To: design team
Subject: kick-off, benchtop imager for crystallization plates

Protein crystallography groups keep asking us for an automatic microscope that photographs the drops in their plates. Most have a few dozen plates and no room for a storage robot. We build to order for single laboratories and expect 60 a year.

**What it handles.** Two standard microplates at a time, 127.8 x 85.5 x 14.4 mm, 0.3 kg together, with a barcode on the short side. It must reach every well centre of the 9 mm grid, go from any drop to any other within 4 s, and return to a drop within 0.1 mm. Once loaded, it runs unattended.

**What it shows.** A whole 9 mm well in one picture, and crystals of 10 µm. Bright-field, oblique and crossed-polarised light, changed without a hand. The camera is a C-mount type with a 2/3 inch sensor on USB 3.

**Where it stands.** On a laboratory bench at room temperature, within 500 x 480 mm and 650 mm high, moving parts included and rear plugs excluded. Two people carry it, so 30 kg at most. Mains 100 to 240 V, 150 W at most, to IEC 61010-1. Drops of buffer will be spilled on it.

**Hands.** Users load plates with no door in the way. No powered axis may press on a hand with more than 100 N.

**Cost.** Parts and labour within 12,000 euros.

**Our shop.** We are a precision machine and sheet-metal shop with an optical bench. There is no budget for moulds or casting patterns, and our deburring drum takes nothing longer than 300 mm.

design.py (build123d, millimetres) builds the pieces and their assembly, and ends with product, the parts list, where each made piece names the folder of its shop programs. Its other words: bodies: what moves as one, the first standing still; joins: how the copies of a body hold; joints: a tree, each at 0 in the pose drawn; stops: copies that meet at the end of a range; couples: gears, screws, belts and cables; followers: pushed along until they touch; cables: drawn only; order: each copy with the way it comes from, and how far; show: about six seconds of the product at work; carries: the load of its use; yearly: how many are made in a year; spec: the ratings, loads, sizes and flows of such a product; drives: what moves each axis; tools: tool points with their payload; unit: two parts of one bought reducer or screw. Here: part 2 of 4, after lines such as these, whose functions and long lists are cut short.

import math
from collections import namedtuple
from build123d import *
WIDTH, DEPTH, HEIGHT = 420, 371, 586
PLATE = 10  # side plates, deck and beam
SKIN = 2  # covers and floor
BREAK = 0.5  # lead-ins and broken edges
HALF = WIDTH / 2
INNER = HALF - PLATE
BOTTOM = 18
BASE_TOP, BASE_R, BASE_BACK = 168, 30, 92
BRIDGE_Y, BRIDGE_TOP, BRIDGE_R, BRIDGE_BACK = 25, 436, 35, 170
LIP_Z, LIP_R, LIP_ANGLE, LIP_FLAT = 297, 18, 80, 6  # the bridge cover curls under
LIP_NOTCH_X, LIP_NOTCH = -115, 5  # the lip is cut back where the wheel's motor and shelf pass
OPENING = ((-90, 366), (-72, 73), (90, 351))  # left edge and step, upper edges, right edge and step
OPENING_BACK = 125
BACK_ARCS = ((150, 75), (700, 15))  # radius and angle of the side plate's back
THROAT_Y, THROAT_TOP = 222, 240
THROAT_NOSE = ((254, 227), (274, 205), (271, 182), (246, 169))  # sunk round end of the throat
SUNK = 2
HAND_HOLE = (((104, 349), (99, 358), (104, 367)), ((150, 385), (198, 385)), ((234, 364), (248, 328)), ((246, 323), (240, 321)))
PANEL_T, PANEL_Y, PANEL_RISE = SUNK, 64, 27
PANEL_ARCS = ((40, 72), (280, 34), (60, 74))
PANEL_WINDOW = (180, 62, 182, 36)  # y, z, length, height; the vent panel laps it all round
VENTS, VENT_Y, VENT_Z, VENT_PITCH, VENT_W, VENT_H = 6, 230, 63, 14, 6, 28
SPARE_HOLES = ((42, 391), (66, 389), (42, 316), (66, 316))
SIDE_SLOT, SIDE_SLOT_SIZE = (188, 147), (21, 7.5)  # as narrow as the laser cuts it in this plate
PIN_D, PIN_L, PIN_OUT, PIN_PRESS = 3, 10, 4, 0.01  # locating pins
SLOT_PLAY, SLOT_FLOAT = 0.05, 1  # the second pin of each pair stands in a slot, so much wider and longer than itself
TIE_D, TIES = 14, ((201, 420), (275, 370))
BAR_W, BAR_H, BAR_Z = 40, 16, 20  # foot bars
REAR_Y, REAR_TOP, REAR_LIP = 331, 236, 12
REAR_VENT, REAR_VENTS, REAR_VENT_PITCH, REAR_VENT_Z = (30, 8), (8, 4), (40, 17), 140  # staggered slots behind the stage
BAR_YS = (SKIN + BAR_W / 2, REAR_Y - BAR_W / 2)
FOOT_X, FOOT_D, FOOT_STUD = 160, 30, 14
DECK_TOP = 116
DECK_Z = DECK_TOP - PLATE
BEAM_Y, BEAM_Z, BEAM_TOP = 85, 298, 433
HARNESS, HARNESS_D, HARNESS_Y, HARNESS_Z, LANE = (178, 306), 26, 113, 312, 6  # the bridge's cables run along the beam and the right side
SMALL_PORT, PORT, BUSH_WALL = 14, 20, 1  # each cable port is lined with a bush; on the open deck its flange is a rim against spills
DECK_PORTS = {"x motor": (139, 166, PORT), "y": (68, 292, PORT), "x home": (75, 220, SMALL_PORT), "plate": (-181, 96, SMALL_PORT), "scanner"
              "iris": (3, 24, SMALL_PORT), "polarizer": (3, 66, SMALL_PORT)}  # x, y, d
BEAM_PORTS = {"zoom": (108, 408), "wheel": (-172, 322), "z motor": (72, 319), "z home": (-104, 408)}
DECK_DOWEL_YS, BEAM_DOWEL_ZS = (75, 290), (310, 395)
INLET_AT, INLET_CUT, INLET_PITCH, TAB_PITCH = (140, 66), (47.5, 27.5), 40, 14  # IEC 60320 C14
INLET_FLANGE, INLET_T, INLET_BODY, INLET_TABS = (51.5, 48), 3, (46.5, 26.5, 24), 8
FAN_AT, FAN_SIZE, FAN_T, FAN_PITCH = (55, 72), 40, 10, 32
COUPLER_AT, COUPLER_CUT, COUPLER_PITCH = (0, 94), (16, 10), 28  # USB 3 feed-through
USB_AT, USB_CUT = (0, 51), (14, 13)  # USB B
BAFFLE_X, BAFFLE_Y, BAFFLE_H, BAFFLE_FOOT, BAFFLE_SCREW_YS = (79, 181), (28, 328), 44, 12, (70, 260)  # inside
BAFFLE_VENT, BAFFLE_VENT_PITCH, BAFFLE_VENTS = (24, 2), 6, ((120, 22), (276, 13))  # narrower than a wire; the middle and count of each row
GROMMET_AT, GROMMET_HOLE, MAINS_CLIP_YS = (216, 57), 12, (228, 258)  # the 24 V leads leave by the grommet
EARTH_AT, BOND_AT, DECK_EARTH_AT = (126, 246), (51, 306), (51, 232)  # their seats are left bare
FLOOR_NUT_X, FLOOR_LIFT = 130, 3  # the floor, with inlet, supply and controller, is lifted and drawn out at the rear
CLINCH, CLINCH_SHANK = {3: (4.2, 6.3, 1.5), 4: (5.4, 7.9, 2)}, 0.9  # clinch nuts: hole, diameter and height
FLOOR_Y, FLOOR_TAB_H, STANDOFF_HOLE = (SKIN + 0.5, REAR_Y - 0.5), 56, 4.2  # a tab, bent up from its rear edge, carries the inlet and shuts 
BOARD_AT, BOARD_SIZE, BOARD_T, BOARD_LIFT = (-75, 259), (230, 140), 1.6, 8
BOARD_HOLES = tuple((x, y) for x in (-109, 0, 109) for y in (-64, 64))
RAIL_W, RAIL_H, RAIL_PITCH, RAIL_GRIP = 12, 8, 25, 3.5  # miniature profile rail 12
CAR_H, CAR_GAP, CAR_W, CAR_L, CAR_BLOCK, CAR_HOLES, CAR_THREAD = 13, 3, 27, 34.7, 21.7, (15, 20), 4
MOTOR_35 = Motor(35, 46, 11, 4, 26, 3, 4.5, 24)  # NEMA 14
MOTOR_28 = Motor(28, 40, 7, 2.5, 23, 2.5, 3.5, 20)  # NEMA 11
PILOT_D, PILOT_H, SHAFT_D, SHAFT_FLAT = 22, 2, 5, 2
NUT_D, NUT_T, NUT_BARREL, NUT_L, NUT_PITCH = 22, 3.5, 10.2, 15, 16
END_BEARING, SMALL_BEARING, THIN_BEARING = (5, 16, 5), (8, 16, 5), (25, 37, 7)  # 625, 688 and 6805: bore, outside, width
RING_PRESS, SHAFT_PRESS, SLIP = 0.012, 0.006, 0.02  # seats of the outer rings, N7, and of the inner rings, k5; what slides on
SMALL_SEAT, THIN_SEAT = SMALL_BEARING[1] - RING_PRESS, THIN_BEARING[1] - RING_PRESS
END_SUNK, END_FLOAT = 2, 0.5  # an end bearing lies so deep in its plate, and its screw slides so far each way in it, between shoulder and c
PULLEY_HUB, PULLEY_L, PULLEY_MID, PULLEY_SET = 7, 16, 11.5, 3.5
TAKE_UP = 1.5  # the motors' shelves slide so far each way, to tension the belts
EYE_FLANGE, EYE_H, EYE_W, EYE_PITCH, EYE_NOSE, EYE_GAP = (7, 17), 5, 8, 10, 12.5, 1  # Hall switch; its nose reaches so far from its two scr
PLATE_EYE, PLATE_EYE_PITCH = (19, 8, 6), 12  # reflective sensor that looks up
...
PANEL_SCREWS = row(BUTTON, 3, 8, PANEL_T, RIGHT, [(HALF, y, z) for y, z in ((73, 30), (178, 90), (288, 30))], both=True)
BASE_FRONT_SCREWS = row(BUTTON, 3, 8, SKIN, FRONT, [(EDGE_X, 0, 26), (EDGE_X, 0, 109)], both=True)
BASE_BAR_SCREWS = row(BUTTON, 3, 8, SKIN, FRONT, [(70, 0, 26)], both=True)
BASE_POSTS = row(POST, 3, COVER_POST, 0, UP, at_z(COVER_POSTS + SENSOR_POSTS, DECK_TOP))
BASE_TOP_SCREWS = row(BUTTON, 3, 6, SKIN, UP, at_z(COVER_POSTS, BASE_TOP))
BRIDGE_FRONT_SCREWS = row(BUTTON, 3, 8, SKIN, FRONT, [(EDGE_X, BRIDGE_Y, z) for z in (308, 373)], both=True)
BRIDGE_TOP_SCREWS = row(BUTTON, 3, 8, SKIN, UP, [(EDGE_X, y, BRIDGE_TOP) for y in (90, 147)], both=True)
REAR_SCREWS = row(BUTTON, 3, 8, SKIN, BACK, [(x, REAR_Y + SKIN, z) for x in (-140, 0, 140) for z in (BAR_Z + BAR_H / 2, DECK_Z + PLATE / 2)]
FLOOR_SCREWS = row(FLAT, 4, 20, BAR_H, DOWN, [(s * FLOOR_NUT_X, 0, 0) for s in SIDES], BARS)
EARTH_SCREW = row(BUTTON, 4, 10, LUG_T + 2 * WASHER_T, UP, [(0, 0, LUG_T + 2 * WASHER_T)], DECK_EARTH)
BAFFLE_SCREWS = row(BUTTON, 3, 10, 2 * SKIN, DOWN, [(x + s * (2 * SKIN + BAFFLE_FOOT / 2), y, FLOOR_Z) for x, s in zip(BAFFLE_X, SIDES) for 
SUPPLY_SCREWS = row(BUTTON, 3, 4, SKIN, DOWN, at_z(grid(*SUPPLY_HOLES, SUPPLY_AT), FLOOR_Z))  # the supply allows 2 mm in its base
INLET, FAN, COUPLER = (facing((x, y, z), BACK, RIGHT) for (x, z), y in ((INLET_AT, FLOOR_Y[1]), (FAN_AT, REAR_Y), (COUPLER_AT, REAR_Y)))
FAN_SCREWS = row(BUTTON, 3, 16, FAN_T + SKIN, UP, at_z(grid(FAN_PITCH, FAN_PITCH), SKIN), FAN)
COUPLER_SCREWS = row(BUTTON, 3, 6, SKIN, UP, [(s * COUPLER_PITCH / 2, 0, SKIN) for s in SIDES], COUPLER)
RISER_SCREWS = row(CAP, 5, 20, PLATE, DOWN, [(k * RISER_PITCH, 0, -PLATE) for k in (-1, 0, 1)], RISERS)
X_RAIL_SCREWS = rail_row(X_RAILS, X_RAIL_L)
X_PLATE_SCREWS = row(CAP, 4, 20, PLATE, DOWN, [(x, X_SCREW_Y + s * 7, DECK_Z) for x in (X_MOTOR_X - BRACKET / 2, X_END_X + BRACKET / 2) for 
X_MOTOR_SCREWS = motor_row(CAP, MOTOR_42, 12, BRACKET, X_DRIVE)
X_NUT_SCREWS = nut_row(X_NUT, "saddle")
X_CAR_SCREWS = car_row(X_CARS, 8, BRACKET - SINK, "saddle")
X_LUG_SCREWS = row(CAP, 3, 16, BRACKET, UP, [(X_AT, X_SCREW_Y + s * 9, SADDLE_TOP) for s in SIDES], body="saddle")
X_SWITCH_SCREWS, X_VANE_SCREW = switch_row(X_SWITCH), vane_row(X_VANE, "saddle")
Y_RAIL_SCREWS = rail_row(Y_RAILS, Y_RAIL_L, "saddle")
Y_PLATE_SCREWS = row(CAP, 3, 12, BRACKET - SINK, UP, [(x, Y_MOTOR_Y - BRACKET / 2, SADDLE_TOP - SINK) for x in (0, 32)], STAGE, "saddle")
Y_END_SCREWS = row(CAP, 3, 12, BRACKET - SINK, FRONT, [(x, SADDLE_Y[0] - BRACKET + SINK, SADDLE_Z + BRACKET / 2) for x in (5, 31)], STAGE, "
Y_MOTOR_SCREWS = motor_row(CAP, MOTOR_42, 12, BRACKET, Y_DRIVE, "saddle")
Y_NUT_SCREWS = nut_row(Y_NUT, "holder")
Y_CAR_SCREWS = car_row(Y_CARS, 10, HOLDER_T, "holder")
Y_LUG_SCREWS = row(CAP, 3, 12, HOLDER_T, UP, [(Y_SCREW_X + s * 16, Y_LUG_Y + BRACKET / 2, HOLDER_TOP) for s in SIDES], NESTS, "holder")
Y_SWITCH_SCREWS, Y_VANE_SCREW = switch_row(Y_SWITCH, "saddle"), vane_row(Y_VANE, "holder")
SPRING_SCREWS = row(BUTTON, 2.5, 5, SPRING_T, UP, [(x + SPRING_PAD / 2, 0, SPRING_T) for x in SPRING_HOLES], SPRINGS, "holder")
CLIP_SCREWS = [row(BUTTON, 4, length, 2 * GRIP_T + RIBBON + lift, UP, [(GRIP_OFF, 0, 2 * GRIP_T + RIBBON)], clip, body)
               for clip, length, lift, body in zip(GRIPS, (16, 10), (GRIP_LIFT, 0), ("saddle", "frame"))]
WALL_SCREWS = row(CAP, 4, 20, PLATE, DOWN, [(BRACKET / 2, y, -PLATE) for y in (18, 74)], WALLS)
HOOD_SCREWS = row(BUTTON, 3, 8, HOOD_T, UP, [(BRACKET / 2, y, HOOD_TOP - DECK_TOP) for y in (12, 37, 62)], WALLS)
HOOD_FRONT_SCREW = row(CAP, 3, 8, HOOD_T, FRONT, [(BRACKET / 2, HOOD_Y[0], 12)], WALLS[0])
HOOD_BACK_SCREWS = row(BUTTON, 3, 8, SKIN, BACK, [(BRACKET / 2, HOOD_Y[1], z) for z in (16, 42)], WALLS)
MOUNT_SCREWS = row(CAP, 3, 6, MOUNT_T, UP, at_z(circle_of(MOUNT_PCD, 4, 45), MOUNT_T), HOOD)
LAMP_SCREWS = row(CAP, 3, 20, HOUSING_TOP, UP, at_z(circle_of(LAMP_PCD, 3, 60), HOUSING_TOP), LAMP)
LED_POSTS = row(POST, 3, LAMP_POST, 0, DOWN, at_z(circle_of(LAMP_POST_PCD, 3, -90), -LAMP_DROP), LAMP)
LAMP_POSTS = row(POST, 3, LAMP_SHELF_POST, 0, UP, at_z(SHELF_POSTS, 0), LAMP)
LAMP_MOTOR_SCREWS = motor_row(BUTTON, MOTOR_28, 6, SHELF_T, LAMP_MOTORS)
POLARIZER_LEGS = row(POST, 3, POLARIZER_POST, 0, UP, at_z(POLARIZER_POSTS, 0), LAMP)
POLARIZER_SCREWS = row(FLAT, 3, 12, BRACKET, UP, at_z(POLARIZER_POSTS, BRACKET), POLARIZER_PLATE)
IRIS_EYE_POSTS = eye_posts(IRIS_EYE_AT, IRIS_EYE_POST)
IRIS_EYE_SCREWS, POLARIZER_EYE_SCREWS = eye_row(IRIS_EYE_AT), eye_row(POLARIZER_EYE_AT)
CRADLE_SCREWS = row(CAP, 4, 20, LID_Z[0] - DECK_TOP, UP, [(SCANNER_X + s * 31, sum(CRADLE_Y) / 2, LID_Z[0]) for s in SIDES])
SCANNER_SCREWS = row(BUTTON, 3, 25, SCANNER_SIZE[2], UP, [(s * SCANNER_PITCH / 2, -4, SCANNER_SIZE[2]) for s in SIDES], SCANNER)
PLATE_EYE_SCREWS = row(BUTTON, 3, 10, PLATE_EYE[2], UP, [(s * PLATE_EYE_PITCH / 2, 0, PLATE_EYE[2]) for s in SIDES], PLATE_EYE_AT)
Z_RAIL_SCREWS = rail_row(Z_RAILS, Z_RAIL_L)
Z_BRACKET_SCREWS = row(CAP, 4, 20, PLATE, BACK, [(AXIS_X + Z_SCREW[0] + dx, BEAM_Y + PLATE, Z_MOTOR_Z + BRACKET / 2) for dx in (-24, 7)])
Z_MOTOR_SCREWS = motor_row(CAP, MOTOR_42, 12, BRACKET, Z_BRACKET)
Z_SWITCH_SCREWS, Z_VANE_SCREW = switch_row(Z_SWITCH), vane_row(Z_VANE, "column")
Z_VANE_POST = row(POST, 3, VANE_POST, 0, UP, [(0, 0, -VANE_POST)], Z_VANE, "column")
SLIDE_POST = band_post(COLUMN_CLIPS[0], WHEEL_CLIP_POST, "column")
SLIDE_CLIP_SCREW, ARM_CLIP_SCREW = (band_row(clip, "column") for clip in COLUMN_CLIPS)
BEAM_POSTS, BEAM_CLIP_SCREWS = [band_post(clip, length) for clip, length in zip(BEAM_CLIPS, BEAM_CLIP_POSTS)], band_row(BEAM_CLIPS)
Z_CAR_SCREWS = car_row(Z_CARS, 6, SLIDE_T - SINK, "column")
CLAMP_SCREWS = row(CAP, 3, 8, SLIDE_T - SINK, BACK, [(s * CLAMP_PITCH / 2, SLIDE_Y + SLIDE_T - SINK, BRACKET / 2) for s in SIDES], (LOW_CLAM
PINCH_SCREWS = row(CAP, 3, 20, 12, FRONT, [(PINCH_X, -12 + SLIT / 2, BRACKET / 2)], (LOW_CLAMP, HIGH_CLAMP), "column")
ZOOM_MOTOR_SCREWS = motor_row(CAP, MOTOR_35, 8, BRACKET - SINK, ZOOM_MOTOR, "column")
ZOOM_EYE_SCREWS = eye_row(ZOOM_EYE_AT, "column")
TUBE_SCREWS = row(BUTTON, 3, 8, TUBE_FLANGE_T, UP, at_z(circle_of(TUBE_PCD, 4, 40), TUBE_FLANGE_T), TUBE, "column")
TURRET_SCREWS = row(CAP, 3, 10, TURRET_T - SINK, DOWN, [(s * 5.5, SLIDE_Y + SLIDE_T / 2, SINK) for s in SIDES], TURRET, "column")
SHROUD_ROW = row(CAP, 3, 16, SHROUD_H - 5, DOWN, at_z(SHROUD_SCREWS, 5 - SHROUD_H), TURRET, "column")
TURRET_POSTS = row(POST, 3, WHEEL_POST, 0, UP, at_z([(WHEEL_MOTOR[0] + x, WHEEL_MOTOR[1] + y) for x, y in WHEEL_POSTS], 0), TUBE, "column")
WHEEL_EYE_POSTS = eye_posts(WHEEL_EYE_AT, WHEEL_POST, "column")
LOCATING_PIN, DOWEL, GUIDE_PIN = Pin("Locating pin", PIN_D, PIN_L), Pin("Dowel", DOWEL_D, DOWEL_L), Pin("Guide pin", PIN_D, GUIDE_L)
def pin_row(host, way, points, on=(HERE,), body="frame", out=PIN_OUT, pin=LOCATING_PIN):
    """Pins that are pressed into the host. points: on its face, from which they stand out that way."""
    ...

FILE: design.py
DECK_DOWELS = [pin_row("Deck", (s, 0, 0), [(s * INNER, y, DECK_Z + PLATE / 2) for y in DECK_DOWEL_YS], out=PLATE, pin=DOWEL) for s in SIDES]
BEAM_DOWELS = [pin_row("Beam", (s, 0, 0), [(s * INNER, BEAM_Y + PLATE / 2, z) for z in BEAM_DOWEL_ZS], out=PLATE, pin=DOWEL) for s in SIDES]
# The front riser is pushed against its pins. The rear one has none: it is tightened last, after the saddle has been run from end to end.
RISER_PINS = pin_row("Deck", UP, [(s * RISER_PITCH, -(RISER_W + PIN_D) / 2, 0) for s in SIDES], RISERS[0])
X_MOTOR_PIN, X_END_PIN = (pin_row("Deck", UP, [(x, X_SCREW_Y, DECK_TOP)]) for x in (X_MOTOR_X - BRACKET / 2, X_END_X + BRACKET / 2))
# The front X carriages, the Y rails and the left Y carriages are pushed against their pins, which sets Y square to X.
X_CAR_PINS = pin_row("Saddle", DOWN, [(s * X_CAR_X, RISER_YS[0] - (CAR_W + PIN_D) / 2, 0) for s in SIDES], SADDLE, "saddle")
Y_PLATE_PINS = pin_row("Y motor plate", UP, [(x, Y_MOTOR_Y - BRACKET / 2, 0) for x in (8, 24)], SADDLE, "saddle")
Y_RAIL_PINS = pin_row("Saddle", UP, [(s * (Y_RAIL_X - (RAIL_W + PIN_D) / 2), Y_RAIL_AT + end * 100, BRACKET) for s in SIDES for end in SIDES], SADDLE, "saddle", CAR_GAP - 0.5)
Y_CAR_PINS = pin_row("Plate holder", DOWN, [(-Y_RAIL_X - (CAR_W + PIN_D) / 2, y, 0) for y in Y_CAR_YS], HOLDER, "holder")
LOW_PINS, HIGH_PINS = (pin_row(host, BACK, [(s * CLAMP_PINS / 2, SLIDE_Y, BRACKET / 2) for s in SIDES], clamp, "column")
                       for host, clamp in (("Motor clamp", LOW_CLAMP), ("Nut clamp", HIGH_CLAMP)))
TURRET_PINS = pin_row("Z slide", DOWN, [(s * 12.5, SLIDE_Y + SLIDE_T / 2, TURRET_T) for s in SIDES], TURRET, "column")
NUT_PINS = pin_row("Nut clamp", DOWN, at_z(circle_of(NUT_PITCH, 2), 0), Z_NUT, "column", GUIDE_L - BRACKET, GUIDE_PIN)


def seats(rows, home, down):
    return [home.inverse() * seat * Pos(0, 0, -down) for seat in rows.seats]


def clearance(home, *rows, sunk=0):
    """Clearance holes in the piece at hand, which lies at home; countersunk for flat screws, counterbored if sunk."""
    for screws in rows:
        with Locations(*seats(screws, home, 0)):
            Cylinder(CLEAR[screws.d] / 2, screws.grip, align=UNDER, mode=Mode.SUBTRACT)
            if screws.kind == FLAT:
                Cone(screws.d / 2, 1.125 * screws.d, 0.625 * screws.d, align=UNDER, mode=Mode.SUBTRACT)
            if sunk:
                Cylinder(HEAD[screws.d] / 2 + 0.25, sunk, align=ON, mode=Mode.SUBTRACT)


def tapped(home, *rows, through=0):
    """Tapped holes in the piece at hand: through so much metal, or blind, with the tap drill's run-out."""
    for screws in rows:
        deep = through or (POST_STUD if screws.kind == POST else screws.length - screws.grip) + 1.5
        with Locations(*seats(screws, home, screws.grip)):
            Cylinder(screws.d / 2, deep, align=UNDER, mode=Mode.SUBTRACT)
            if not through:
                Cylinder((screws.d - PITCH[screws.d]) / 2, deep + 2.5 * PITCH[screws.d], align=UNDER, mode=Mode.SUBTRACT)


def pin_seats(home, *rows, through=0):
    """Reamed holes that grip the pins: through so much metal, or blind."""
    for pins in rows:
        with Locations(*seats(pins, home, 0)):
            socket(pins.pin.d - PIN_PRESS, 0, -(through or pins.pin.length - pins.out + 1))


def pin_hole(home, pins, through=0):
    """The reamed hole that slips over a row's first pin."""
    with Locations(seats(pins, home, 0)[0]):
        socket(pins.pin.d + SLIP, 0, through or pins.out + 1)


def pin_slot(home, pair):
    """The place of the slot for a pair's second pin; its x points at the first."""
    first, second = seats(pair, home, 0)
    return facing(second.position, second.z_axis.direction, first.position - second.position)


def hole_and_slot(home, through, *pairs):
    """The hole places the piece at hand, and the slot only keeps it from turning, so the pins' distance needn't be exact."""
    for pair in pairs:
        pin_hole(home, pair, through)
        with BuildSketch(Plane(pin_slot(home, pair))) as slot:
            SlotOverall(pair.pin.d + SLOT_FLOAT, pair.pin.d + SLOT_PLAY)
        extrude(slot.sketch, through, mode=Mode.SUBTRACT)


def take_up(points, angle=0):
    """Slots for M3 in the sketch at hand, along a belt's pull."""
    with Locations(*points):
        SlotCenterToCenter(2 * TAKE_UP, CLEAR[3], rotation=angle, mode=Mode.SUBTRACT)


def span(xs, ys, radius=0, mode=Mode.ADD):
    """A rectangle between two pairs of coordinates, in the sketch at hand."""
    with Locations((sum(xs) / 2, sum(ys) / 2)):
        size = abs(xs[1] - xs[0]), abs(ys[1] - ys[0])
        RectangleRounded(*size, radius, mode=mode) if radius else Rectangle(*size, mode=mode)


def block(xs, ys, zs, mode=Mode.ADD):
    with Locations((min(xs), min(ys), min(zs))):
        Box(*(abs(b - a) for a, b in (xs, ys, zs)), align=CORNER, mode=mode)


def rod(d, z0, z1, mode=Mode.ADD):
    with Locations((0, 0, min(z0, z1))):
        Cylinder(d / 2, abs(z1 - z0), align=ON, mode=mode)


def bore(d, z0, z1):
    rod(d, z0, z1, Mode.SUBTRACT)


def socket(d, mouth, floor):
    """A bore that a part goes into, with a lead-in at its mouth."""
    bore(d, mouth, floor)
    with Locations(facing((0, 0, mouth), UP if floor > mouth else DOWN)):
        Cone(d / 2 + BREAK, d / 2, BREAK, align=ON, mode=Mode.SUBTRACT)


def hull(*circles):
    """The outline that wraps circles (centre, radius), given counter-clockwise."""
    lines = []
    for (a, ra), (b, rb) in zip(circles, circles[1:] + circles[:1]):
        out = math.degrees(math.atan2(b[1] - a[1], b[0] - a[0]) - math.acos((ra - rb) / math.dist(a, b)))
        lines.append((polar(ra, out, a), polar(rb, out, b), out))
    with BuildSketch() as wrapped:
        with BuildLine():
            for (centre, radius), (_, _, was), (leave, reach, out) in zip(circles, lines[-1:] + lines, lines):
                CenterArc(centre, radius, was, (out - was) % 360)
                Line(leave, reach)
        make_face()
    return wrapped.sketch


# ---------------------------------------------------------------- bent sheet
# The inside of a sheet that is bent about x: where it starts (y, z), its heading, and flats and bends (inside radius, angle to the right) in turn.
Fold = namedtuple("Fold", "start heading steps thickness")
LIP_TIP = polar(LIP_FLAT, LIP_ANGLE - 90, polar(LIP_R - SKIN, 180 + LIP_ANGLE, (BRIDGE_Y + LIP_R, LIP_Z)))
BASE_FOLD = Fold((SKIN, BOTTOM), 90, (BASE_TOP - BASE_R - BOTTOM, (BASE_R - SKIN, 90), BASE_BACK - BASE_R), SKIN)
BRIDGE_FOLD = Fold(LIP_TIP, 90 + LIP_ANGLE, (LIP_FLAT, (LIP_R - SKIN, LIP_ANGLE), BRIDGE_TOP - BRIDGE_R - LIP_Z, (BRIDGE_R - SKIN, 90), BRIDGE_BACK - BRIDGE_Y - BRIDGE_R), SKIN)
REAR_FOLD = Fold((-SKIN - REAR_LIP, REAR_TOP - SKIN), 0, (REAR_LIP, (SKIN, 90), REAR_TOP - 2 * SKIN - BAR_Z), SKIN)
BAFFLE_W, BAFFLE_WALL = BAFFLE_X[1] - BAFFLE_X[0], BAFFLE_H - 3 * SKIN
BAFFLE_FOLD = Fold((-BAFFLE_W / 2 - 2 * SKIN - BAFFLE_FOOT, 0), 0,
                   (BAFFLE_FOOT, (SKIN, -90), BAFFLE_WALL, (SKIN, 90), BAFFLE_W - 2 * SKIN, (SKIN, 90), BAFFLE_WALL, (SKIN, -90), BAFFLE_FOOT), SKIN)
FLOOR_FOLD = Fold((FLOOR_Y[1] - SKIN, FLOOR_TAB_H), -90, (FLOOR_TAB_H - 2 * SKIN, (SKIN, 90), FLOOR_Y[1] - FLOOR_Y[0] - 2 * SKIN), SKIN)
HOOD_FOLD = Fold((HOOD_Y[0] + HOOD_T - AXIS_Y, HOOD_Z - HOOD_TOP), 90, (HOOD_TOP - HOOD_Z - HOOD_R, (HOOD_R - HOOD_T, 90), HOOD_Y[1] - HOOD_Y[0] - HOOD_R), HOOD_T)


def folded(fold, x):
    """The section of a bent sheet, in the plane at x."""
    with BuildSketch(Plane.YZ.offset(x)) as section:
        with BuildLine():
            ends = []
            for off in (0, fold.thickness):
                at, heading = polar(off, fold.heading + 90, fold.start), fold.heading
                first = at
                for step in fold.steps:
                    if isinstance(step, tuple):
                        at = tuple(JernArc(at, polar(1, heading), step[0] + (off if step[1] > 0 else fold.thickness - off), -step[1]) @ 1)[:2]
                        heading -= step[1]
                    else:
                        at = tuple(Line(at, polar(step, heading, at)) @ 1)[:2]
                ends.append((first, at))
            for inside, outside in zip(*ends):
                Line(inside, outside)
        make_face()
    return section.sketch


def make_base_cover():
    with BuildPart() as cover:
        extrude(folded(BASE_FOLD, -HALF), WIDTH, dir=RIGHT)
        block((HOOD_X[0] - 1, HOOD_X[1] + 1), (-1, BASE_BACK), (HOOD_Z - 1, BASE_TOP), Mode.SUBTRACT)
        block((HOOD_X[1], LID_X[1] + 1), (-1, CRADLE_Y[1] + 3), (LID_Z[0] - 1, BASE_TOP), Mode.SUBTRACT)
        clearance(HERE, BASE_FRONT_SCREWS, BASE_BAR_SCREWS, BASE_TOP_SCREWS)
        with Locations(*SENSOR_POSTS):
            bore(CLEAR[3], BASE_TOP - SKIN, BASE_TOP)
    return cover.part


def make_bridge_cover():
    (left, left_step), upper, (right, right_step) = OPENING
    with BuildPart() as cover:
        extrude(folded(BRIDGE_FOLD, -HALF), WIDTH, dir=RIGHT)
        block((left, 0), (0, OPENING_BACK), (BASE_TOP, left_step), Mode.SUBTRACT)
        block((0, right), (0, OPENING_BACK), (BASE_TOP, right_step), Mode.SUBTRACT)
        with BuildSketch(Plane.XY.offset(BASE_TOP)):
            span(upper, (0, OPENING_BACK), 8)
        extrude(amount=BRIDGE_TOP, mode=Mode.SUBTRACT)
        with Locations(Pos(0, *LIP_TIP) * Rot(BRIDGE_FOLD.heading, 0, 0)):
            block((LIP_NOTCH_X, left), (0, LIP_NOTCH), (-SKIN, 2 * SKIN), Mode.SUBTRACT)
        clearance(HERE, BRIDGE_FRONT_SCREWS, BRIDGE_TOP_SCREWS)
    return cover.part


def make_rear_cover():
    (columns, rows), (across, up) = REAR_VENTS, REAR_VENT_PITCH
    with BuildPart() as cover:
        extrude(folded(REAR_FOLD, 0.5 - INNER), 2 * INNER - 1, dir=RIGHT)
        with BuildSketch(Plane.XZ):
            for at, cut in ((INLET_AT, [size + 2 for size in INLET_FLANGE]), (COUPLER_AT, COUPLER_CUT), (USB_AT, USB_CUT)):
                with Locations(at):
                    RectangleRounded(*cut, 1)
            with Locations(FAN_AT):
                with GridLocations(7, 1, 5, 1):
                    SlotOverall(24, 4, rotation=90)
            for k in range(rows):
                with Locations((0, REAR_VENT_Z + k * up)), GridLocations(across, 1, columns + k % 2, 1):
                    SlotOverall(*REAR_VENT)
        extrude(amount=-SKIN, mode=Mode.SUBTRACT)
        clearance(REAR, REAR_SCREWS, COUPLER_SCREWS, FAN_SCREWS)
    return cover.part


def make_mains_baffle():
    length, middle = BAFFLE_Y[1] - BAFFLE_Y[0], sum(BAFFLE_Y) / 2
    with BuildPart() as baffle:
        extrude(folded(BAFFLE_FOLD, -length / 2), length, dir=RIGHT)
        with BuildSketch(Plane.XZ.offset(BAFFLE_W / 2)):
            for y, count in BAFFLE_VENTS:
                with Locations((middle - y, BAFFLE_H / 2)), GridLocations(BAFFLE_VENT_PITCH, 1, count, 1):
                    SlotOverall(*BAFFLE_VENT, rotation=90)
        extrude(amount=SKIN, mode=Mode.SUBTRACT)
        with Locations(BAFFLE.inverse() * GROMMET):
            bore(GROMMET_HOLE, -SKIN, 0)
        with BuildSketch(Plane.XY.offset(BAFFLE_H)), Locations((-length / 2, INLET_AT[0] - BAFFLE.position.X)):
            RectangleRounded(5, 8, 1)  # the inlet's upper nut stands in this notch
        extrude(amount=SKIN, mode=Mode.SUBTRACT)
        clearance(BAFFLE, BAFFLE_SCREWS)
    return baffle.part


def make_hood():  # it slides off to the front, and bares both belts
    with BuildPart() as hood:
        extrude(folded(HOOD_FOLD, HOOD_X[0] - AXIS_X), HOOD_X[1] - HOOD_X[0], dir=RIGHT)
        bore(MOUNT_SPIGOT + 0.4, -HOOD_T, 0)
        clearance(HOOD, HOOD_SCREWS, HOOD_FRONT_SCREW)
        tapped(HOOD, MOUNT_SCREWS, through=HOOD_T)
    return hood.part


# ---------------------------------------------------------------- frame
def panel_outline(x, grow=0):
    with BuildSketch(Plane.YZ.offset(x)) as outline:
        with BuildLine():
            edge = Line((PANEL_Y - grow, BOTTOM), (PANEL_Y - grow, BOTTOM + PANEL_RISE))
            for radius, angle in PANEL_ARCS:
                edge = JernArc(edge @ 1, edge % 1, radius + grow, -angle)
            Polyline(edge @ 1, ((edge @ 1).X, BOTTOM), (PANEL_Y - grow, BOTTOM))
        make_face()
    return outline.sketch

def make_right_side_plate():
    ledge, face, top = BASE_TOP - SKIN, BRIDGE_Y + SKIN, BRIDGE_TOP - SKIN
    with BuildPart() as side:
        with BuildSketch(Plane.YZ):
            with BuildLine():
                edge = JernArc((face, BRIDGE_TOP - BRIDGE_R), (0, 1), BRIDGE_R - SKIN, -90)
                edge = Line(edge @ 1, (BRIDGE_BACK, top))
                for radius, angle in BACK_ARCS:
                    edge = JernArc(edge @ 1, edge % 1, radius, -angle)
                Polyline(edge @ 1, ((edge @ 1).X, BOTTOM), (SKIN, BOTTOM), (SKIN, BASE_TOP - BASE_R))
                edge = JernArc((SKIN, BASE_TOP - BASE_R), (0, 1), BASE_R - SKIN, -90)
                Polyline(edge @ 1, (THROAT_Y, ledge), (THROAT_Y, THROAT_TOP))
                Line((face, BRIDGE_TOP - BRIDGE_R), (face, LIP_Z))
                edge = JernArc((face, LIP_Z), (0, -1), LIP_R - SKIN, LIP_ANGLE)
                edge = Line(edge @ 1, LIP_TIP)
                TangentArc(LIP_TIP, (THROAT_Y, THROAT_TOP), tangent=edge % 1)
            make_face()
            with BuildLine():
                edge = ThreePointArc(*HAND_HOLE[0])
                for mid, end in HAND_HOLE[1:]:
                    edge = ThreePointArc(edge @ 1, mid, end)
                Line(edge @ 1, HAND_HOLE[0][0])
            make_face(mode=Mode.SUBTRACT)
            with Locations(PANEL_WINDOW[:2]):
                RectangleRounded(*PANEL_WINDOW[2:], 10, mode=Mode.SUBTRACT)
            with Locations(*SPARE_HOLES):
                Circle(CLEAR[4] / 2, mode=Mode.SUBTRACT)
            with Locations(SIDE_SLOT):
                SlotOverall(*SIDE_SLOT_SIZE, rotation=90, mode=Mode.SUBTRACT)
        extrude(amount=PLATE)
        hole_and_slot(SIDE, PLATE, DECK_DOWELS[1], BEAM_DOWELS[1])
        with BuildSketch(Plane.YZ.offset(PLATE)):
            with BuildLine():
                ThreePointArc((THROAT_Y, THROAT_TOP), *THROAT_NOSE[:2])
                ThreePointArc(*THROAT_NOSE[1:])
                Polyline(THROAT_NOSE[3], (THROAT_Y, ledge), (THROAT_Y, THROAT_TOP))
            make_face()
        extrude(amount=-SUNK, mode=Mode.SUBTRACT)
        extrude(panel_outline(PLATE, 0.5), PANEL_T, dir=LEFT, mode=Mode.SUBTRACT)
        clearance(SIDE, BAR_SCREWS, DECK_SCREWS, RISER_END_SCREWS, BEAM_SCREWS, TIE_SCREWS, SPARE_SCREWS)
        tapped(SIDE, PANEL_SCREWS, through=PLATE - PANEL_T)
        tapped(SIDE, BASE_FRONT_SCREWS, BRIDGE_FRONT_SCREWS, BRIDGE_TOP_SCREWS)
    return side.part


def make_left_side_plate():
    with BuildPart() as side:
        add(make_right_side_plate())
        mirror(about=Plane.YZ, mode=Mode.REPLACE)
    return side.part


def make_vent_panel():
    with BuildPart() as panel:
        extrude(panel_outline(0), PANEL_T, dir=RIGHT)
        with BuildSketch(Plane.YZ):
            with Locations((VENT_Y, VENT_Z)):
                with GridLocations(VENT_PITCH, 1, VENTS, 1):
                    SlotOverall(VENT_H, VENT_W, rotation=90)
        extrude(amount=PANEL_T, mode=Mode.SUBTRACT)
        clearance(Pos(HALF - PANEL_T, 0, 0), PANEL_SCREWS)
    return panel.part


def foot_bar(home, cover_screws):
    with BuildPart() as bar:
        Box(2 * INNER, BAR_W, BAR_H, align=ON)
        with GridLocations(2 * FOOT_X, 1, 2, 1):
            bore(8, 0, BAR_H)
        clearance(home, FLOOR_SCREWS)
        tapped(home, BAR_SCREWS, cover_screws)
    return bar.part


def make_front_foot_bar():
    return foot_bar(BARS[0], BASE_BAR_SCREWS)


def make_rear_foot_bar():
    return foot_bar(BARS[1], REAR_SCREWS)


def make_tie_bar():
    with BuildPart() as bar:
        rod(TIE_D, -INNER, INNER)
        tapped(TIE_BARS[0], TIE_SCREWS)
    return bar.part


def make_floor():
    bend = FLOOR_Y[1] - 2 * SKIN
    with BuildPart() as floor:
        with BuildSketch():
            span((0.5 - INNER, INNER - 0.5), FLOOR_Y, 3)
            span(BAFFLE_X, (bend, REAR_Y), mode=Mode.SUBTRACT)
            with Locations(*[(x + s * SKIN / 2, FLOOR_Y[1]) for x, s in zip(BAFFLE_X, SIDES)]):
                SlotOverall(6 * SKIN, SKIN, rotation=90, mode=Mode.SUBTRACT)  # reliefs of the bend
        extrude(amount=SKIN)
        extrude(folded(FLOOR_FOLD, BAFFLE_X[0]), BAFFLE_W, dir=RIGHT)
        with BuildSketch():
            with Locations(*[(at.position.X, at.position.Y) for at in STANDOFFS]):
                Circle(STANDOFF_HOLE / 2)  # clinch standoffs
            with Locations(EARTH_AT, BOND_AT):
                Circle(4 / 2)  # clinch studs
            with Locations(*[(s * FLOOR_NUT_X, y) for y in BAR_YS for s in SIDES]):
                Circle(CLINCH[4][0] / 2)  # clinch nuts
        extrude(amount=SKIN, mode=Mode.SUBTRACT)
        with BuildSketch(Plane(FLOOR.inverse() * INLET)):
            RectangleRounded(*INLET_CUT, 1)
            with GridLocations(1, INLET_PITCH, 1, 2):
                Circle(CLINCH[3][0] / 2)
        extrude(amount=-SKIN, mode=Mode.SUBTRACT)
        clearance(FLOOR, SUPPLY_SCREWS, BAFFLE_SCREWS)
    return floor.part


def make_deck():
    with BuildPart() as deck:
        with BuildSketch():
            span((-INNER, INNER), (SKIN, REAR_Y))
            with Locations((AXIS_X, AXIS_Y)):
                Circle(LAMP_D / 2 + 0.3, mode=Mode.SUBTRACT)
                with Locations((IRIS_MOTOR[0], 0)):
                    RectangleRounded(MOTOR_28.side + 2 * TAKE_UP + 2, 2 * POLARIZER_MOTOR[1] + MOTOR_28.side + 4, 3, mode=Mode.SUBTRACT)
            for x, y, d in ((*HARNESS, HARNESS_D), *DECK_PORTS.values()):
                with Locations((x, y)):
                    Circle(d / 2, mode=Mode.SUBTRACT)
        extrude(amount=PLATE)
        clearance(DECK, RISER_SCREWS, X_PLATE_SCREWS, WALL_SCREWS)
        tapped(DECK, BASE_POSTS, LAMP_POSTS, POLARIZER_LEGS, IRIS_EYE_POSTS, LAMP_SCREWS, CRADLE_SCREWS, X_SWITCH_SCREWS, CLIP_SCREWS[1], EARTH_SCREW, through=PLATE)
        tapped(DECK, DECK_SCREWS, REAR_SCREWS)
        pin_seats(DECK, *DECK_DOWELS)
        pin_seats(DECK, RISER_PINS, X_MOTOR_PIN, X_END_PIN, through=PLATE)
    return deck.part


def make_beam():
    with BuildPart() as beam:
        with BuildSketch(Plane.XZ):
            span((-INNER, INNER), (0, BEAM_TOP - BEAM_Z))
            span((AXIS_X - TONGUE_W / 2, AXIS_X + TONGUE_W / 2), (TONGUE_Z - BEAM_Z, 20), 5)
            with Locations(*[(x, z - BEAM_Z) for x, z in BEAM_PORTS.values()]):
                Circle(PORT / 2, mode=Mode.SUBTRACT)
        extrude(amount=-PLATE)
        for s in SIDES:  # each rail lies against the land between them
            block([AXIS_X + s * (Z_RAIL_X + dx) for dx in (-RAIL_W / 2, RAIL_W / 2 + 1)], (0, SEAT), (TONGUE_Z - BEAM_Z, BEAM_TOP - BEAM_Z), Mode.SUBTRACT)
        clearance(BEAM, Z_BRACKET_SCREWS)
        tapped(BEAM, Z_RAIL_SCREWS, through=PLATE - SEAT)
        tapped(BEAM, Z_SWITCH_SCREWS, *BEAM_POSTS, through=PLATE)
        tapped(BEAM, BEAM_SCREWS)
        pin_seats(BEAM, *BEAM_DOWELS)
    return beam.part


# ---------------------------------------------------------------- stage
def make_rail_riser():
    with BuildPart() as riser:
        Box(2 * INNER, RISER_W, RISER_H, align=ON)
        block((-INNER, INNER), (RAIL_W / 2, RISER_W / 2), (RISER_H, RISER_H + SHOULDER))
        block(PLUG_GAP, (-RISER_W / 2, RISER_W / 2), (PLUG_SILL, RISER_H + SHOULDER), Mode.SUBTRACT)
        tapped(RISERS[0], RISER_SCREWS, X_RAIL_SCREWS, RISER_END_SCREWS)
    return riser.part


def x_plate_outline():  # the carriages pass its corners
    with BuildSketch(Plane.YZ) as outline:
        span((-X_PLATE_W / 2, X_PLATE_W / 2), (DECK_TOP - X_SCREW_Z, X_PLATE_TOP - X_SCREW_Z))
        chamfer(outline.vertices().group_by(Axis.Y)[-1], X_PLATE_CORNER)
    return outline.sketch


def make_x_motor_plate():
    with BuildPart() as plate:
        extrude(x_plate_outline(), BRACKET, dir=LEFT)
        with Locations(facing((0, 0, 0), LEFT)):
            socket(PILOT_D + 0.1, 0, BRACKET)
        clearance(X_MOTOR, X_MOTOR_SCREWS)
        tapped(X_MOTOR, X_PLATE_SCREWS)
        pin_hole(X_MOTOR, X_MOTOR_PIN)
    return plate.part


def make_x_bearing_plate():
    _, outside, width = END_BEARING
    with BuildPart() as plate:
        extrude(x_plate_outline(), BRACKET, dir=RIGHT)
        with Locations(facing((0, 0, 0), RIGHT)):
            bore(outside - 3, 0, BRACKET)
            socket(SMALL_SEAT, 0, END_SUNK + width)
        tapped(X_END, X_PLATE_SCREWS)
        pin_hole(X_END, X_END_PIN)
    return plate.part


def make_x_lug():
    with BuildPart() as lug:
        with BuildSketch(Plane.YZ):
            span((-X_LUG_W / 2, X_LUG_W / 2), (X_LUG_Z - X_SCREW_Z, SADDLE_Z - X_SCREW_Z))
        extrude(amount=BRACKET / 2, both=True)
        with Locations(X_LUG.inverse() * X_NUT):
            socket(NUT_BARREL + 0.2, 0, BRACKET)
        clearance(X_LUG, X_NUT_SCREWS)
        tapped(X_LUG, X_LUG_SCREWS, X_VANE_SCREW)
    return lug.part


def make_saddle():
    with BuildPart() as saddle:
        with BuildSketch():
            span(SADDLE_X, SADDLE_Y, 3)
        extrude(amount=BRACKET)
        clearance(SADDLE, X_CAR_SCREWS, Y_PLATE_SCREWS, sunk=SINK)
        clearance(SADDLE, X_LUG_SCREWS)
        tapped(SADDLE, Y_RAIL_SCREWS, Y_SWITCH_SCREWS, through=BRACKET)
        tapped(SADDLE, Y_END_SCREWS)
        pin_seats(SADDLE, X_CAR_PINS, Y_RAIL_PINS, through=BRACKET)
        hole_and_slot(SADDLE, BRACKET, Y_PLATE_PINS)
    return saddle.part


def make_y_motor_plate():
    half = Y_PLATE_W / 2
    with BuildPart() as plate:
        with BuildSketch(Plane.XZ) as outline:
            span((-half, half), (-half, half))
            span((-Y_SCREW_X - 6, -half), (-half, SADDLE_Z - Y_SCREW_Z))
            fillet(outline.vertices().sort_by_distance((-half, SADDLE_Z - Y_SCREW_Z))[0], 2)
        extrude(amount=BRACKET)
        with Locations(facing((0, 0, 0), FRONT)):
            socket(PILOT_D + 0.1, 0, BRACKET)
        clearance(Y_MOTOR, Y_MOTOR_SCREWS)
        tapped(Y_MOTOR, Y_PLATE_SCREWS, CLIP_SCREWS[0])
        pin_seats(Y_MOTOR, Y_PLATE_PINS)
    return plate.part


def make_y_bearing_plate():
    _, outside, width = END_BEARING
    with BuildPart() as plate:
        with BuildSketch(Plane.XZ):
            span((-Y_SCREW_X - 2, Y_PLATE_W / 2 + 1), (-11, 11), 2)
            Circle(outside / 2 - 1.5, mode=Mode.SUBTRACT)
        extrude(amount=BRACKET)
        with Locations(facing((0, -BRACKET, 0), BACK)):
            socket(SMALL_SEAT, 0, END_SUNK + width)
        clearance(Y_END, Y_END_SCREWS, sunk=SINK)
    return plate.part


def make_y_lug():
    with BuildPart() as lug:
        with BuildSketch(Plane.XZ):
            span((-Y_PLATE_W / 2, Y_PLATE_W / 2), (-NUT_D / 2, HOLDER_Z - Y_SCREW_Z))
        extrude(amount=-BRACKET)
        with Locations(Y_LUG.inverse() * Y_NUT):
            socket(NUT_BARREL + 0.2, 0, BRACKET)
        clearance(Y_LUG, Y_NUT_SCREWS)
        tapped(Y_LUG, Y_LUG_SCREWS)
    return lug.part


def make_plate_holder(lead_in=True):
    half, ear_x, ear_y = HOLDER_W / 2, Y_SCREW_X + Y_PLATE_W / 2, Y_LUG_Y + BRACKET + 1
    with BuildPart() as holder:
        with BuildSketch() as outline:
            Polygon((-half, HOLDER_Y[0]), (half, HOLDER_Y[0]), (half, HOLDER_Y[1]), (ear_x, ear_y), (TAIL_X[1], ear_y), (TAIL_X[1], TAIL_Y),
                    (TAIL_X[0], TAIL_Y), (TAIL_X[0], HOLDER_Y[1]), (-half, HOLDER_Y[1]), align=None)
            fillet(outline.vertices(), 4)
            with GridLocations(2 * NEST_X, 1, 2, 1):
                RectangleRounded(*WINDOW, 6, mode=Mode.SUBTRACT)
        extrude(amount=HOLDER_T)
        with BuildSketch(Plane.XY.offset(HOLDER_T)):
            with GridLocations(2 * NEST_X, 1, 2, 1):
                Rectangle(*NEST)
                with Locations(*grid(*[size - 2 * NEST_RELIEF_IN for size in NEST])):
                    Circle(NEST_RELIEF / 2)
                span((-NEST_GATE / 2, NEST_GATE / 2), (HOLDER_Y[0], 0))
        extrude(amount=-NEST_DEEP, mode=Mode.SUBTRACT)
        with BuildSketch(*[Plane(HOLDER.inverse() * seat) for seat in SPRINGS]):  # each spring fits its groove, and its finger lies along the inner wall, which fixes its preload
            span((-2, SPRING_L + NOSE_R + 2), (-SPRING_PAD / 2, SPRING_PAD / 2 + 2 * SLIP), POCKET_R)
            span((SPRING_L - NOSE_R - 2, SPRING_L + NOSE_R + 2), (-SPRING_OFF - 4, SPRING_PAD / 2), POCKET_R)
        extrude(amount=NEST_DEEP, mode=Mode.SUBTRACT)
        if lead_in:
            with BuildSketch(Plane.XY.offset(HOLDER_T - NEST_LEAD)):
                with GridLocations(2 * NEST_X, 1, 2, 1):
                    Rectangle(*NEST)
            extrude(amount=NEST_LEAD, taper=-45, mode=Mode.SUBTRACT)
        clearance(HOLDER, Y_CAR_SCREWS, Y_LUG_SCREWS)
        tapped(HOLDER, SPRING_SCREWS, through=HOLDER_T - NEST_DEEP)
        tapped(HOLDER, Y_VANE_SCREW)
        pin_seats(HOLDER, Y_CAR_PINS, through=HOLDER_T)
    return holder.part


NOSE = SPRING_L, NOSE_R - NOSE_REACH - SPRING_OFF


def make_nest_spring(ramp=NOSE_RAMP):  # a plate let straight down slides over the ramps; each finger lies on the floor, gives 0.8 and presses with 2 N
    pad, edge, rise = SPRING_HOLES[1] + SPRING_PAD, -SPRING_PAD / 2, NOSE_H - SPRING_T
    with BuildPart() as spring:
        with BuildSketch() as outline:
            span((0, pad), (edge, -edge), 1)
            span((pad / 2, SPRING_L), (edge, edge + SPRING_FINGER))
            fillet(outline.vertices().sort_by_distance((pad, edge + SPRING_FINGER))[0], 2)
            with Locations(NOSE):
                Circle(NOSE_R)
            with Locations(*[(x + SPRING_PAD / 2, 0) for x in SPRING_HOLES]):
                Circle(CLEAR[2.5] / 2, mode=Mode.SUBTRACT)
        extrude(amount=SPRING_T)
        with BuildSketch(Plane.XY.offset(SPRING_T)), Locations(NOSE):
            Circle(NOSE_R)
        extrude(amount=rise, taper=ramp)
    return spring.part


def make_home_vane():
    with BuildPart() as vane:
        with BuildSketch():
            span((-VANE_HEAD, VANE_REACH), VANE_EDGES, 1)
            Circle(CLEAR[3] / 2, mode=Mode.SUBTRACT)
        extrude(amount=VANE_T)
    return vane.part


# ---------------------------------------------------------------- illuminator
def make_hood_wall():
    front, back, top = HOOD_Y[0] + HOOD_T, HOOD_Y[1] - SKIN, HOOD_TOP - HOOD_T - DECK_TOP
    with BuildPart() as wall:
        with BuildSketch(Plane.YZ) as outline:
            Polygon((SKIN + 1, 0), (back, 0), (back, top), (front, top), (front, HOOD_Z - DECK_TOP), (SKIN + 1, HOOD_Z - DECK_TOP), align=None)
            fillet(outline.vertices().sort_by_distance((front, top))[0], HOOD_R - HOOD_T + 0.5)
        extrude(amount=BRACKET)
        tapped(WALLS[0], WALL_SCREWS, HOOD_SCREWS, HOOD_FRONT_SCREW, HOOD_BACK_SCREWS)
    return wall.part


def make_hood_back():
    with BuildPart() as back:
        with BuildSketch(Plane.XZ):
            span(HOOD_X, (0.5, HOOD_TOP - HOOD_T - DECK_TOP - 0.5), 1)
        extrude(amount=SKIN)
        clearance(HOOD_BACK, HOOD_BACK_SCREWS)
    return back.part


def make_lamp_shelf():
    with BuildPart() as shelf:
        with BuildSketch():
            span((SHELF_POSTS[0][0] - 6, SHELF_POSTS[2][0] + 6), (-37, 37), 4)
            with Locations(IRIS_MOTOR, POLARIZER_MOTOR):
                Circle(PILOT_D / 2 + 0.3, mode=Mode.SUBTRACT)
            take_up(SHELF_POSTS)
        extrude(amount=SHELF_T)
        clearance(SHELF, LAMP_MOTOR_SCREWS)
    return shelf.part


def turned(*outline):
    """The half section of a turned piece, through points (diameter, z)."""
    with BuildSketch(Plane.XZ) as section:
        Polygon(*[(d / 2, z) for d, z in outline], align=None)
    return section.sketch


def make_lamp_tube():
    top, floor, seat = LAMP_FLANGE_T, LAMP_FLANGE_T - HOUSING_SEAT, IRIS_D + 0.1
    with BuildPart() as tube:
        revolve(turned((LAMP_BORE, -LAMP_DROP), (LAMP_D - 2 * BREAK, -LAMP_DROP), (LAMP_D, BREAK - LAMP_DROP), (LAMP_D, 0), (LAMP_FLANGE, 0), (LAMP_FLANGE, top),
                       (HOUSING_SPIGOT + 2 * BREAK, top), (HOUSING_SPIGOT, top - BREAK), (HOUSING_SPIGOT, floor), (seat + 2 * BREAK, floor), (seat, floor - BREAK), (seat, top - IRIS_H),
                       (LENS_SEAT + 2 * BREAK, top - IRIS_H), (LENS_SEAT, top - IRIS_H - BREAK), (LENS_SEAT, LAMP_LENS_Z), (LAMP_BORE, LAMP_LENS_Z)))
        clearance(LAMP, LAMP_SCREWS)
        tapped(LAMP, LED_POSTS)
    return tube.part


def make_iris_housing():  # its bearing takes the belt's pull
    low, spigot, lip = LAMP_FLANGE_T - HOUSING_SEAT + BREAK, HOUSING_SPIGOT - 0.05, HOUSING_TOP - HOUSING_LIP
    with BuildPart() as housing:
        revolve(turned((HOUSING_BORE, low), (spigot - 2 * BREAK, low), (spigot, low + BREAK), (spigot, LAMP_FLANGE_T), (LAMP_FLANGE, LAMP_FLANGE_T), (LAMP_FLANGE, HOUSING_TOP - BREAK),
                       (LAMP_FLANGE - 2 * BREAK, HOUSING_TOP), (THIN_BEARING[1] - 3, HOUSING_TOP), (THIN_BEARING[1] - 3, lip), (THIN_SEAT, lip), (THIN_SEAT, IRIS_BEARING_Z),
                       (HOUSING_BORE, IRIS_BEARING_Z - BREAK)))
        clearance(LAMP, LAMP_SCREWS)
    return housing.part


def make_iris_sleeve():  # a slot in its skirt takes the iris's lever round, and passes no side load
    inside, _, width = THIN_BEARING
    low, web, seat, top = LAMP_FLANGE_T - HOUSING_SEAT + 0.4, LAMP_FLANGE_T + BREAK, IRIS_BEARING_Z, IRIS_BELT_Z - PULLEY_MID + PULLEY_L - DECK_TOP
    with BuildPart() as sleeve:
        revolve(turned((IRIS_D + 1, low), (SKIRT_D, low), (SKIRT_D, seat - BREAK), (HUB_RIM, seat - BREAK), (HUB_RIM, seat), (inside + SHAFT_PRESS, seat), (inside + SHAFT_PRESS, seat + width),
                       (inside - SLIP, seat + width + BREAK), (inside - SLIP, top - BREAK), (inside - 2 * BREAK, top), (HUB_BORE, top), (HUB_BORE, web), (IRIS_D + 1, web)))
        block((0, SKIRT_D), (-LEVER_D / 2 - SLIP, LEVER_D / 2 + SLIP), (low, web), Mode.SUBTRACT)
    return sleeve.part


def make_condenser_mount():
    with BuildPart() as mount:
        revolve(turned((HUB_RIM + 2, -HOOD_T), (MOUNT_SPIGOT - 2 * BREAK, -HOOD_T), (MOUNT_SPIGOT, BREAK - HOOD_T), (MOUNT_SPIGOT, 0),
                       (MOUNT_D, 0), (MOUNT_D, MOUNT_T - BREAK), (MOUNT_D - 2 * BREAK, MOUNT_T), (MOUNT_RIM, MOUNT_T), (MOUNT_RIM, MOUNT_H - BREAK), (MOUNT_RIM - 2 * BREAK, MOUNT_H),
                       (38, MOUNT_H), (34, MOUNT_H - 2), (LENS_SEAT + 2 * BREAK, MOUNT_H - 2),
                       (LENS_SEAT, MOUNT_H - 2 - BREAK), (LENS_SEAT, CONDENSER_Z), (POLARIZER_D, CONDENSER_Z), (POLARIZER_D, CONDENSER_Z - 1), (HUB_RIM + 2, CONDENSER_Z - 1)))
        clearance(HOOD, MOUNT_SCREWS)
    return mount.part


def make_polarizer_plate():
    _, outside, width = THIN_BEARING
    eye = polar(EYE_PITCH / 2, POLARIZER_EYE_ANGLE + 90, POLARIZER_EYE)
    with BuildPart() as plate:
        extrude(hull(*[(at, POLARIZER_LOBE) for at in (*POLARIZER_POSTS[:2], eye, POLARIZER_POSTS[2])], ((0, 0), outside / 2 + 4.5)), BRACKET, dir=UP)
        bore(outside - 3, 0, BRACKET)
        socket(THIN_SEAT, BRACKET, BRACKET - width)
        clearance(POLARIZER_PLATE, POLARIZER_SCREWS)
        tapped(POLARIZER_PLATE, POLARIZER_EYE_SCREWS, through=BRACKET)
    return plate.part


def make_polarizer_hub():
    inside, _, width = THIN_BEARING
    low, top = POLARIZER_BELT_Z + PULLEY_MID - PULLEY_L - POLARIZER.position.Z, width + HUB_RIM_H
    with BuildPart() as hub:
        revolve(turned((HUB_BORE, low), (inside - 2 * BREAK, low), (inside - SLIP, low + BREAK), (inside - SLIP, -BREAK), (inside + SHAFT_PRESS, 0),
                       (inside + SHAFT_PRESS, width), (HUB_RIM, width), (HUB_RIM, top),
                       (POLARIZER_D + 0.2 + 2 * BREAK, top), (POLARIZER_D + 0.2, top - BREAK), (POLARIZER_D + 0.2, top - GLASS_T), (HUB_BORE, top - GLASS_T)))
    return hub.part

def make_lamp_board():
    with BuildPart() as board:
        with BuildSketch():
            span((-LAMP_BOARD[0] / 2, LAMP_BOARD[0] / 2), (-LAMP_BOARD[0] / 2, LAMP_BOARD[1] - LAMP_BOARD[0] / 2), 3)
            with Locations(*circle_of(LAMP_POST_PCD, 3, -90)):
                Circle(3.2 / 2, mode=Mode.SUBTRACT)
        extrude(amount=BOARD_T)
    return board.part


def make_controller_board():
    with BuildPart() as board:
        with BuildSketch():
            RectangleRounded(*BOARD_SIZE, 3)
            with Locations(*BOARD_HOLES):
                Circle(3.2 / 2, mode=Mode.SUBTRACT)
        extrude(amount=BOARD_T)
    return board.part


# ---------------------------------------------------------------- scanner and plate sensor; cradle and lid lie about the hinge
def about_hinge(*points):
    return [(y - HINGE_Y, z - HINGE_Z) for y, z in points]


def make_scanner_cradle():
    front, back = CRADLE_Y
    high = SCANNER_FOOT[1] + (back - SCANNER_FOOT[0]) * math.tan(math.radians(SCANNER_TILT))
    inside = LID_X[0] + LID_WALL + 0.5, LID_X[1] - LID_WALL - 0.5
    with BuildPart() as cradle:
        block(LID_X, (front - HINGE_Y, back - HINGE_Y), (DECK_TOP - HINGE_Z, LID_Z[0] - HINGE_Z))
        with BuildSketch(Plane.YZ.offset(SCANNER_X)):
            Polygon(*about_hinge((front, LID_Z[0]), (back, LID_Z[0]), (back, high), SCANNER_FOOT, (SCANNER_FOOT[0], HINGE_Z), (front, HINGE_Z)), align=None)
        extrude(amount=SCANNER_SIZE[0] / 2, both=True)
        with BuildSketch(Plane.YZ.offset(inside[0])):
            Circle(KNUCKLE / 2)
            span((0, front + KNUCKLE - HINGE_Y), (-KNUCKLE / 2, KNUCKLE / 2))
            span((front - HINGE_Y, front + KNUCKLE - HINGE_Y), (LID_Z[0] - HINGE_Z, 0))
        extrude(amount=inside[1] - inside[0])
        with Locations(facing((LID_X[0], 0, 0), RIGHT), facing((LID_X[1], 0, 0), LEFT)):
            bore(HINGE_D, 0, HINGE_L + HINGE_D / 2)
        with Locations(*seats(SCANNER_SCREWS, HINGE, SCANNER_SCREWS.grip)):
            bore(4, -7, 0)  # heat-set inserts
        clearance(HINGE, CRADLE_SCREWS)
    return cradle.part


def make_scanner_lid():
    (left, right), (front, back), (low, top) = LID_X, [y - HINGE_Y for y in LID_Y], [z - HINGE_Z for z in LID_Z]
    swing = math.radians(LID_SWING)
    stop = (-KNUCKLE / 2 - (low + LID_WALL) * math.cos(swing)) / math.sin(swing)  # the floor's edge meets the cradle when the lid is open
    with BuildPart() as lid:
        for wall, mode in ((0, Mode.ADD), (LID_WALL, Mode.SUBTRACT)):
            with BuildSketch(Plane.YZ.offset(left + wall)) as section:
                span((front + wall, back + wall), (low + wall, top - wall))
                fillet(section.vertices().group_by(Axis.X)[0].sort_by(Axis.Y)[-1], LID_R - wall)
            extrude(amount=right - left - 2 * wall, mode=mode)
        block((left + LID_WALL, right - LID_WALL), (stop, back), (low, low + LID_WALL), Mode.SUBTRACT)
        block(LID_CUT[:2], (LID_CUT[2] - HINGE_Y, back), (top - LID_WALL, top), Mode.SUBTRACT)
        with BuildSketch(Plane.YZ.offset(right)):
            with Locations(Pos(*about_hinge(LOUVRE_AT)[0]) * Rot(0, 0, LOUVRE_ANGLE)), GridLocations(1, LOUVRE_PITCH, 1, LOUVRES):
                SlotOverall(*LOUVRE)
        extrude(amount=-LID_WALL, mode=Mode.SUBTRACT)
        with Locations(facing((0, 0, 0), RIGHT)):
            bore(HINGE_D + 0.4, left, right)
            rod(2 * LID_REACH, left - 1, right + 1, Mode.INTERSECT)
    return lid.part


def make_sensor_plate():
    posts = [(x - SENSOR_AT[0], y - SENSOR_AT[1]) for x, y in SENSOR_POSTS]
    with BuildPart() as plate:
        extrude(hull(((0, 0), PLATE_EYE[0] / 2 + 1), (posts[2], 8), (posts[1], 8), (posts[0], 8)), SENSOR_T, dir=UP)
        with Locations(*posts):
            bore(CLEAR[3], 0, SENSOR_T)
        tapped(SENSOR_PLATE, PLATE_EYE_SCREWS, through=SENSOR_T)
    return plate.part


# ---------------------------------------------------------------- column
def make_z_motor_plate():
    left = Z_STOP_X - Z_SCREW[0]
    with BuildPart() as plate:
        with BuildSketch() as outline:
            span((left - 5, 23), (-23, BEAM_Y - AXIS_Y - Z_SCREW[1]))
            fillet(outline.vertices().group_by(Axis.Y)[0], 6)
        extrude(amount=BRACKET)
        socket(PILOT_D + 0.1, 0, BRACKET)
        clearance(Z_BRACKET, Z_MOTOR_SCREWS)
        with Locations((left, 0)):
            bore(4, 0, BRACKET)  # tapped for the stop rod
        tapped(Z_BRACKET, Z_BRACKET_SCREWS)
    return plate.part


def make_z_slide():
    with BuildPart() as slide:
        with BuildSketch(Plane.XZ) as outline:
            knee = Z_CAR_ZS[0] - CAR_L / 2 - TURRET_TOP
            Polygon((-16, 0), (16, 0), (SLIDE_W / 2, knee), (SLIDE_W / 2, SLIDE_TOP - TURRET_TOP), (-SLIDE_W / 2, SLIDE_TOP - TURRET_TOP), (-SLIDE_W / 2, knee), align=None)
            fillet(outline.vertices().group_by(Axis.Y)[-1], 2)
            span((-20, 20), (GEAR_Z - 3 - TURRET_TOP, LOW_CLAMP_Z - TURRET_TOP), 3.5, Mode.SUBTRACT)  # the zoom gear turns in this window
        extrude(amount=-SLIDE_T)
        clearance(SLIDE, Z_CAR_SCREWS, CLAMP_SCREWS, sunk=SINK)
        tapped(SLIDE, TURRET_SCREWS, Z_VANE_POST, SLIDE_POST)
        hole_and_slot(SLIDE, SLIDE_T, LOW_PINS, HIGH_PINS)
        pin_seats(SLIDE, TURRET_PINS)
    return slide.part


def split_clamp(home, arm, pins):
    """A slit collar for the zoom's barrel, with an arm of that outline."""
    jaw = -PINCH_SCREWS.grip + SLIT / 2
    with BuildPart() as clamp:
        with BuildSketch() as outline:
            Polygon((CLAMP_X[0], jaw), (PINCH_X + 4, jaw), (PINCH_X + 4, CLAMP_Y + 6), *arm, (CLAMP_X[0], SLIDE_Y), align=None)
            fillet(outline.vertices(), 2)
            span((CLAMP_X[0], 0), (-SLIT / 2, SLIT / 2), mode=Mode.SUBTRACT)
        extrude(amount=BRACKET)
        socket(ZOOM_D, BRACKET, 0)
        clearance(home, PINCH_SCREWS)
        tapped(home, PINCH_SCREWS, CLAMP_SCREWS)
        pin_seats(home, pins)
    return clamp.part


def make_motor_clamp():
    half, (ex, ey) = MOTOR_35.side / 2 + 1, ZOOM_EYE
    arm = (-half, CLAMP_Y), (-half, ZOOM_MOTOR_Y - half), (half, ZOOM_MOTOR_Y - half), (half, ey - 9), (ex + 7, ey - 9), (ex + 7, ey + 8), (CLAMP_X[1], 0), (CLAMP_X[1], SLIDE_Y)
    with BuildPart() as clamp:
        add(split_clamp(LOW_CLAMP, arm, LOW_PINS))
        bore(ZOOM_D + 1, 0, 1)  # the zoom's ring is never gripped
        with Locations((0, ZOOM_MOTOR_Y)):
            socket(PILOT_D + 0.1, BRACKET, 0)
        clearance(LOW_CLAMP, ZOOM_MOTOR_SCREWS, sunk=SINK)
        tapped(LOW_CLAMP, ZOOM_EYE_SCREWS, through=BRACKET)
    return clamp.part


def make_nut_clamp():
    arm = (-12, CLAMP_Y), (12, CLAMP_Y), (CLAMP_X[1], -10), (CLAMP_X[1] + 8, 2 * Z_SCREW[1] - SLIDE_Y), (ARM_END, 2 * Z_SCREW[1] - SLIDE_Y), (ARM_END, SLIDE_Y)
    with BuildPart() as clamp:
        add(split_clamp(HIGH_CLAMP, arm, HIGH_PINS))
        with Locations(Z_SCREW):
            socket(NUT_BARREL + 0.2, 0, BRACKET)
        with Locations((Z_STOP_X, Z_SCREW[1])):
            bore(CLEAR[5], 0, BRACKET)  # the stop rod passes here
        pin_seats(HIGH_CLAMP, NUT_PINS, through=BRACKET)
        tapped(HIGH_CLAMP, ARM_CLIP_SCREW)
    return clamp.part


def turret_outline(z):
    return Pos(0, 0, z) * hull((HUB, TURRET_R), ((0, 0), TUBE_LOBE), (WHEEL_MOTOR, MOTOR_LOBE))


def make_turret_plate():
    _, outside, width = SMALL_BEARING
    top = TURRET_T + BOSS_H
    with BuildPart() as plate:
        extrude(turret_outline(0), TURRET_T, dir=UP)
        with Locations(HUB):
            rod(BOSS_D, 0, top)
            bore(outside - 2, 0, top)
            socket(SMALL_SEAT, top, top - 2 * width)
        bore(POLARIZER_D - 2, 0, TURRET_T)
        socket(TUBE_SPIGOT, TURRET_T, TURRET_T - TUBE_SPIGOT_H - BREAK)
        with Locations(DETENT):
            bore(4, 0, TURRET_T)
        clearance(TURRET, TURRET_SCREWS, sunk=SINK)
        tapped(TURRET, TUBE_SCREWS, SHROUD_ROW, TURRET_POSTS, WHEEL_EYE_POSTS, through=TURRET_T)
        hole_and_slot(TURRET, TURRET_T, TURRET_PINS)
    return plate.part


def make_shroud():
    with BuildPart() as shroud:
        extrude(turret_outline(0), SHROUD_H, dir=DOWN)
        with Locations(HUB):
            bore(WHEEL_D + 2, SHROUD_FLOOR - SHROUD_H, 0)
        bore(POLARIZER_D - 2, -SHROUD_H, 0)
        clearance(TURRET, SHROUD_ROW, sunk=SHROUD_H - SHROUD_ROW.grip)
    return shroud.part
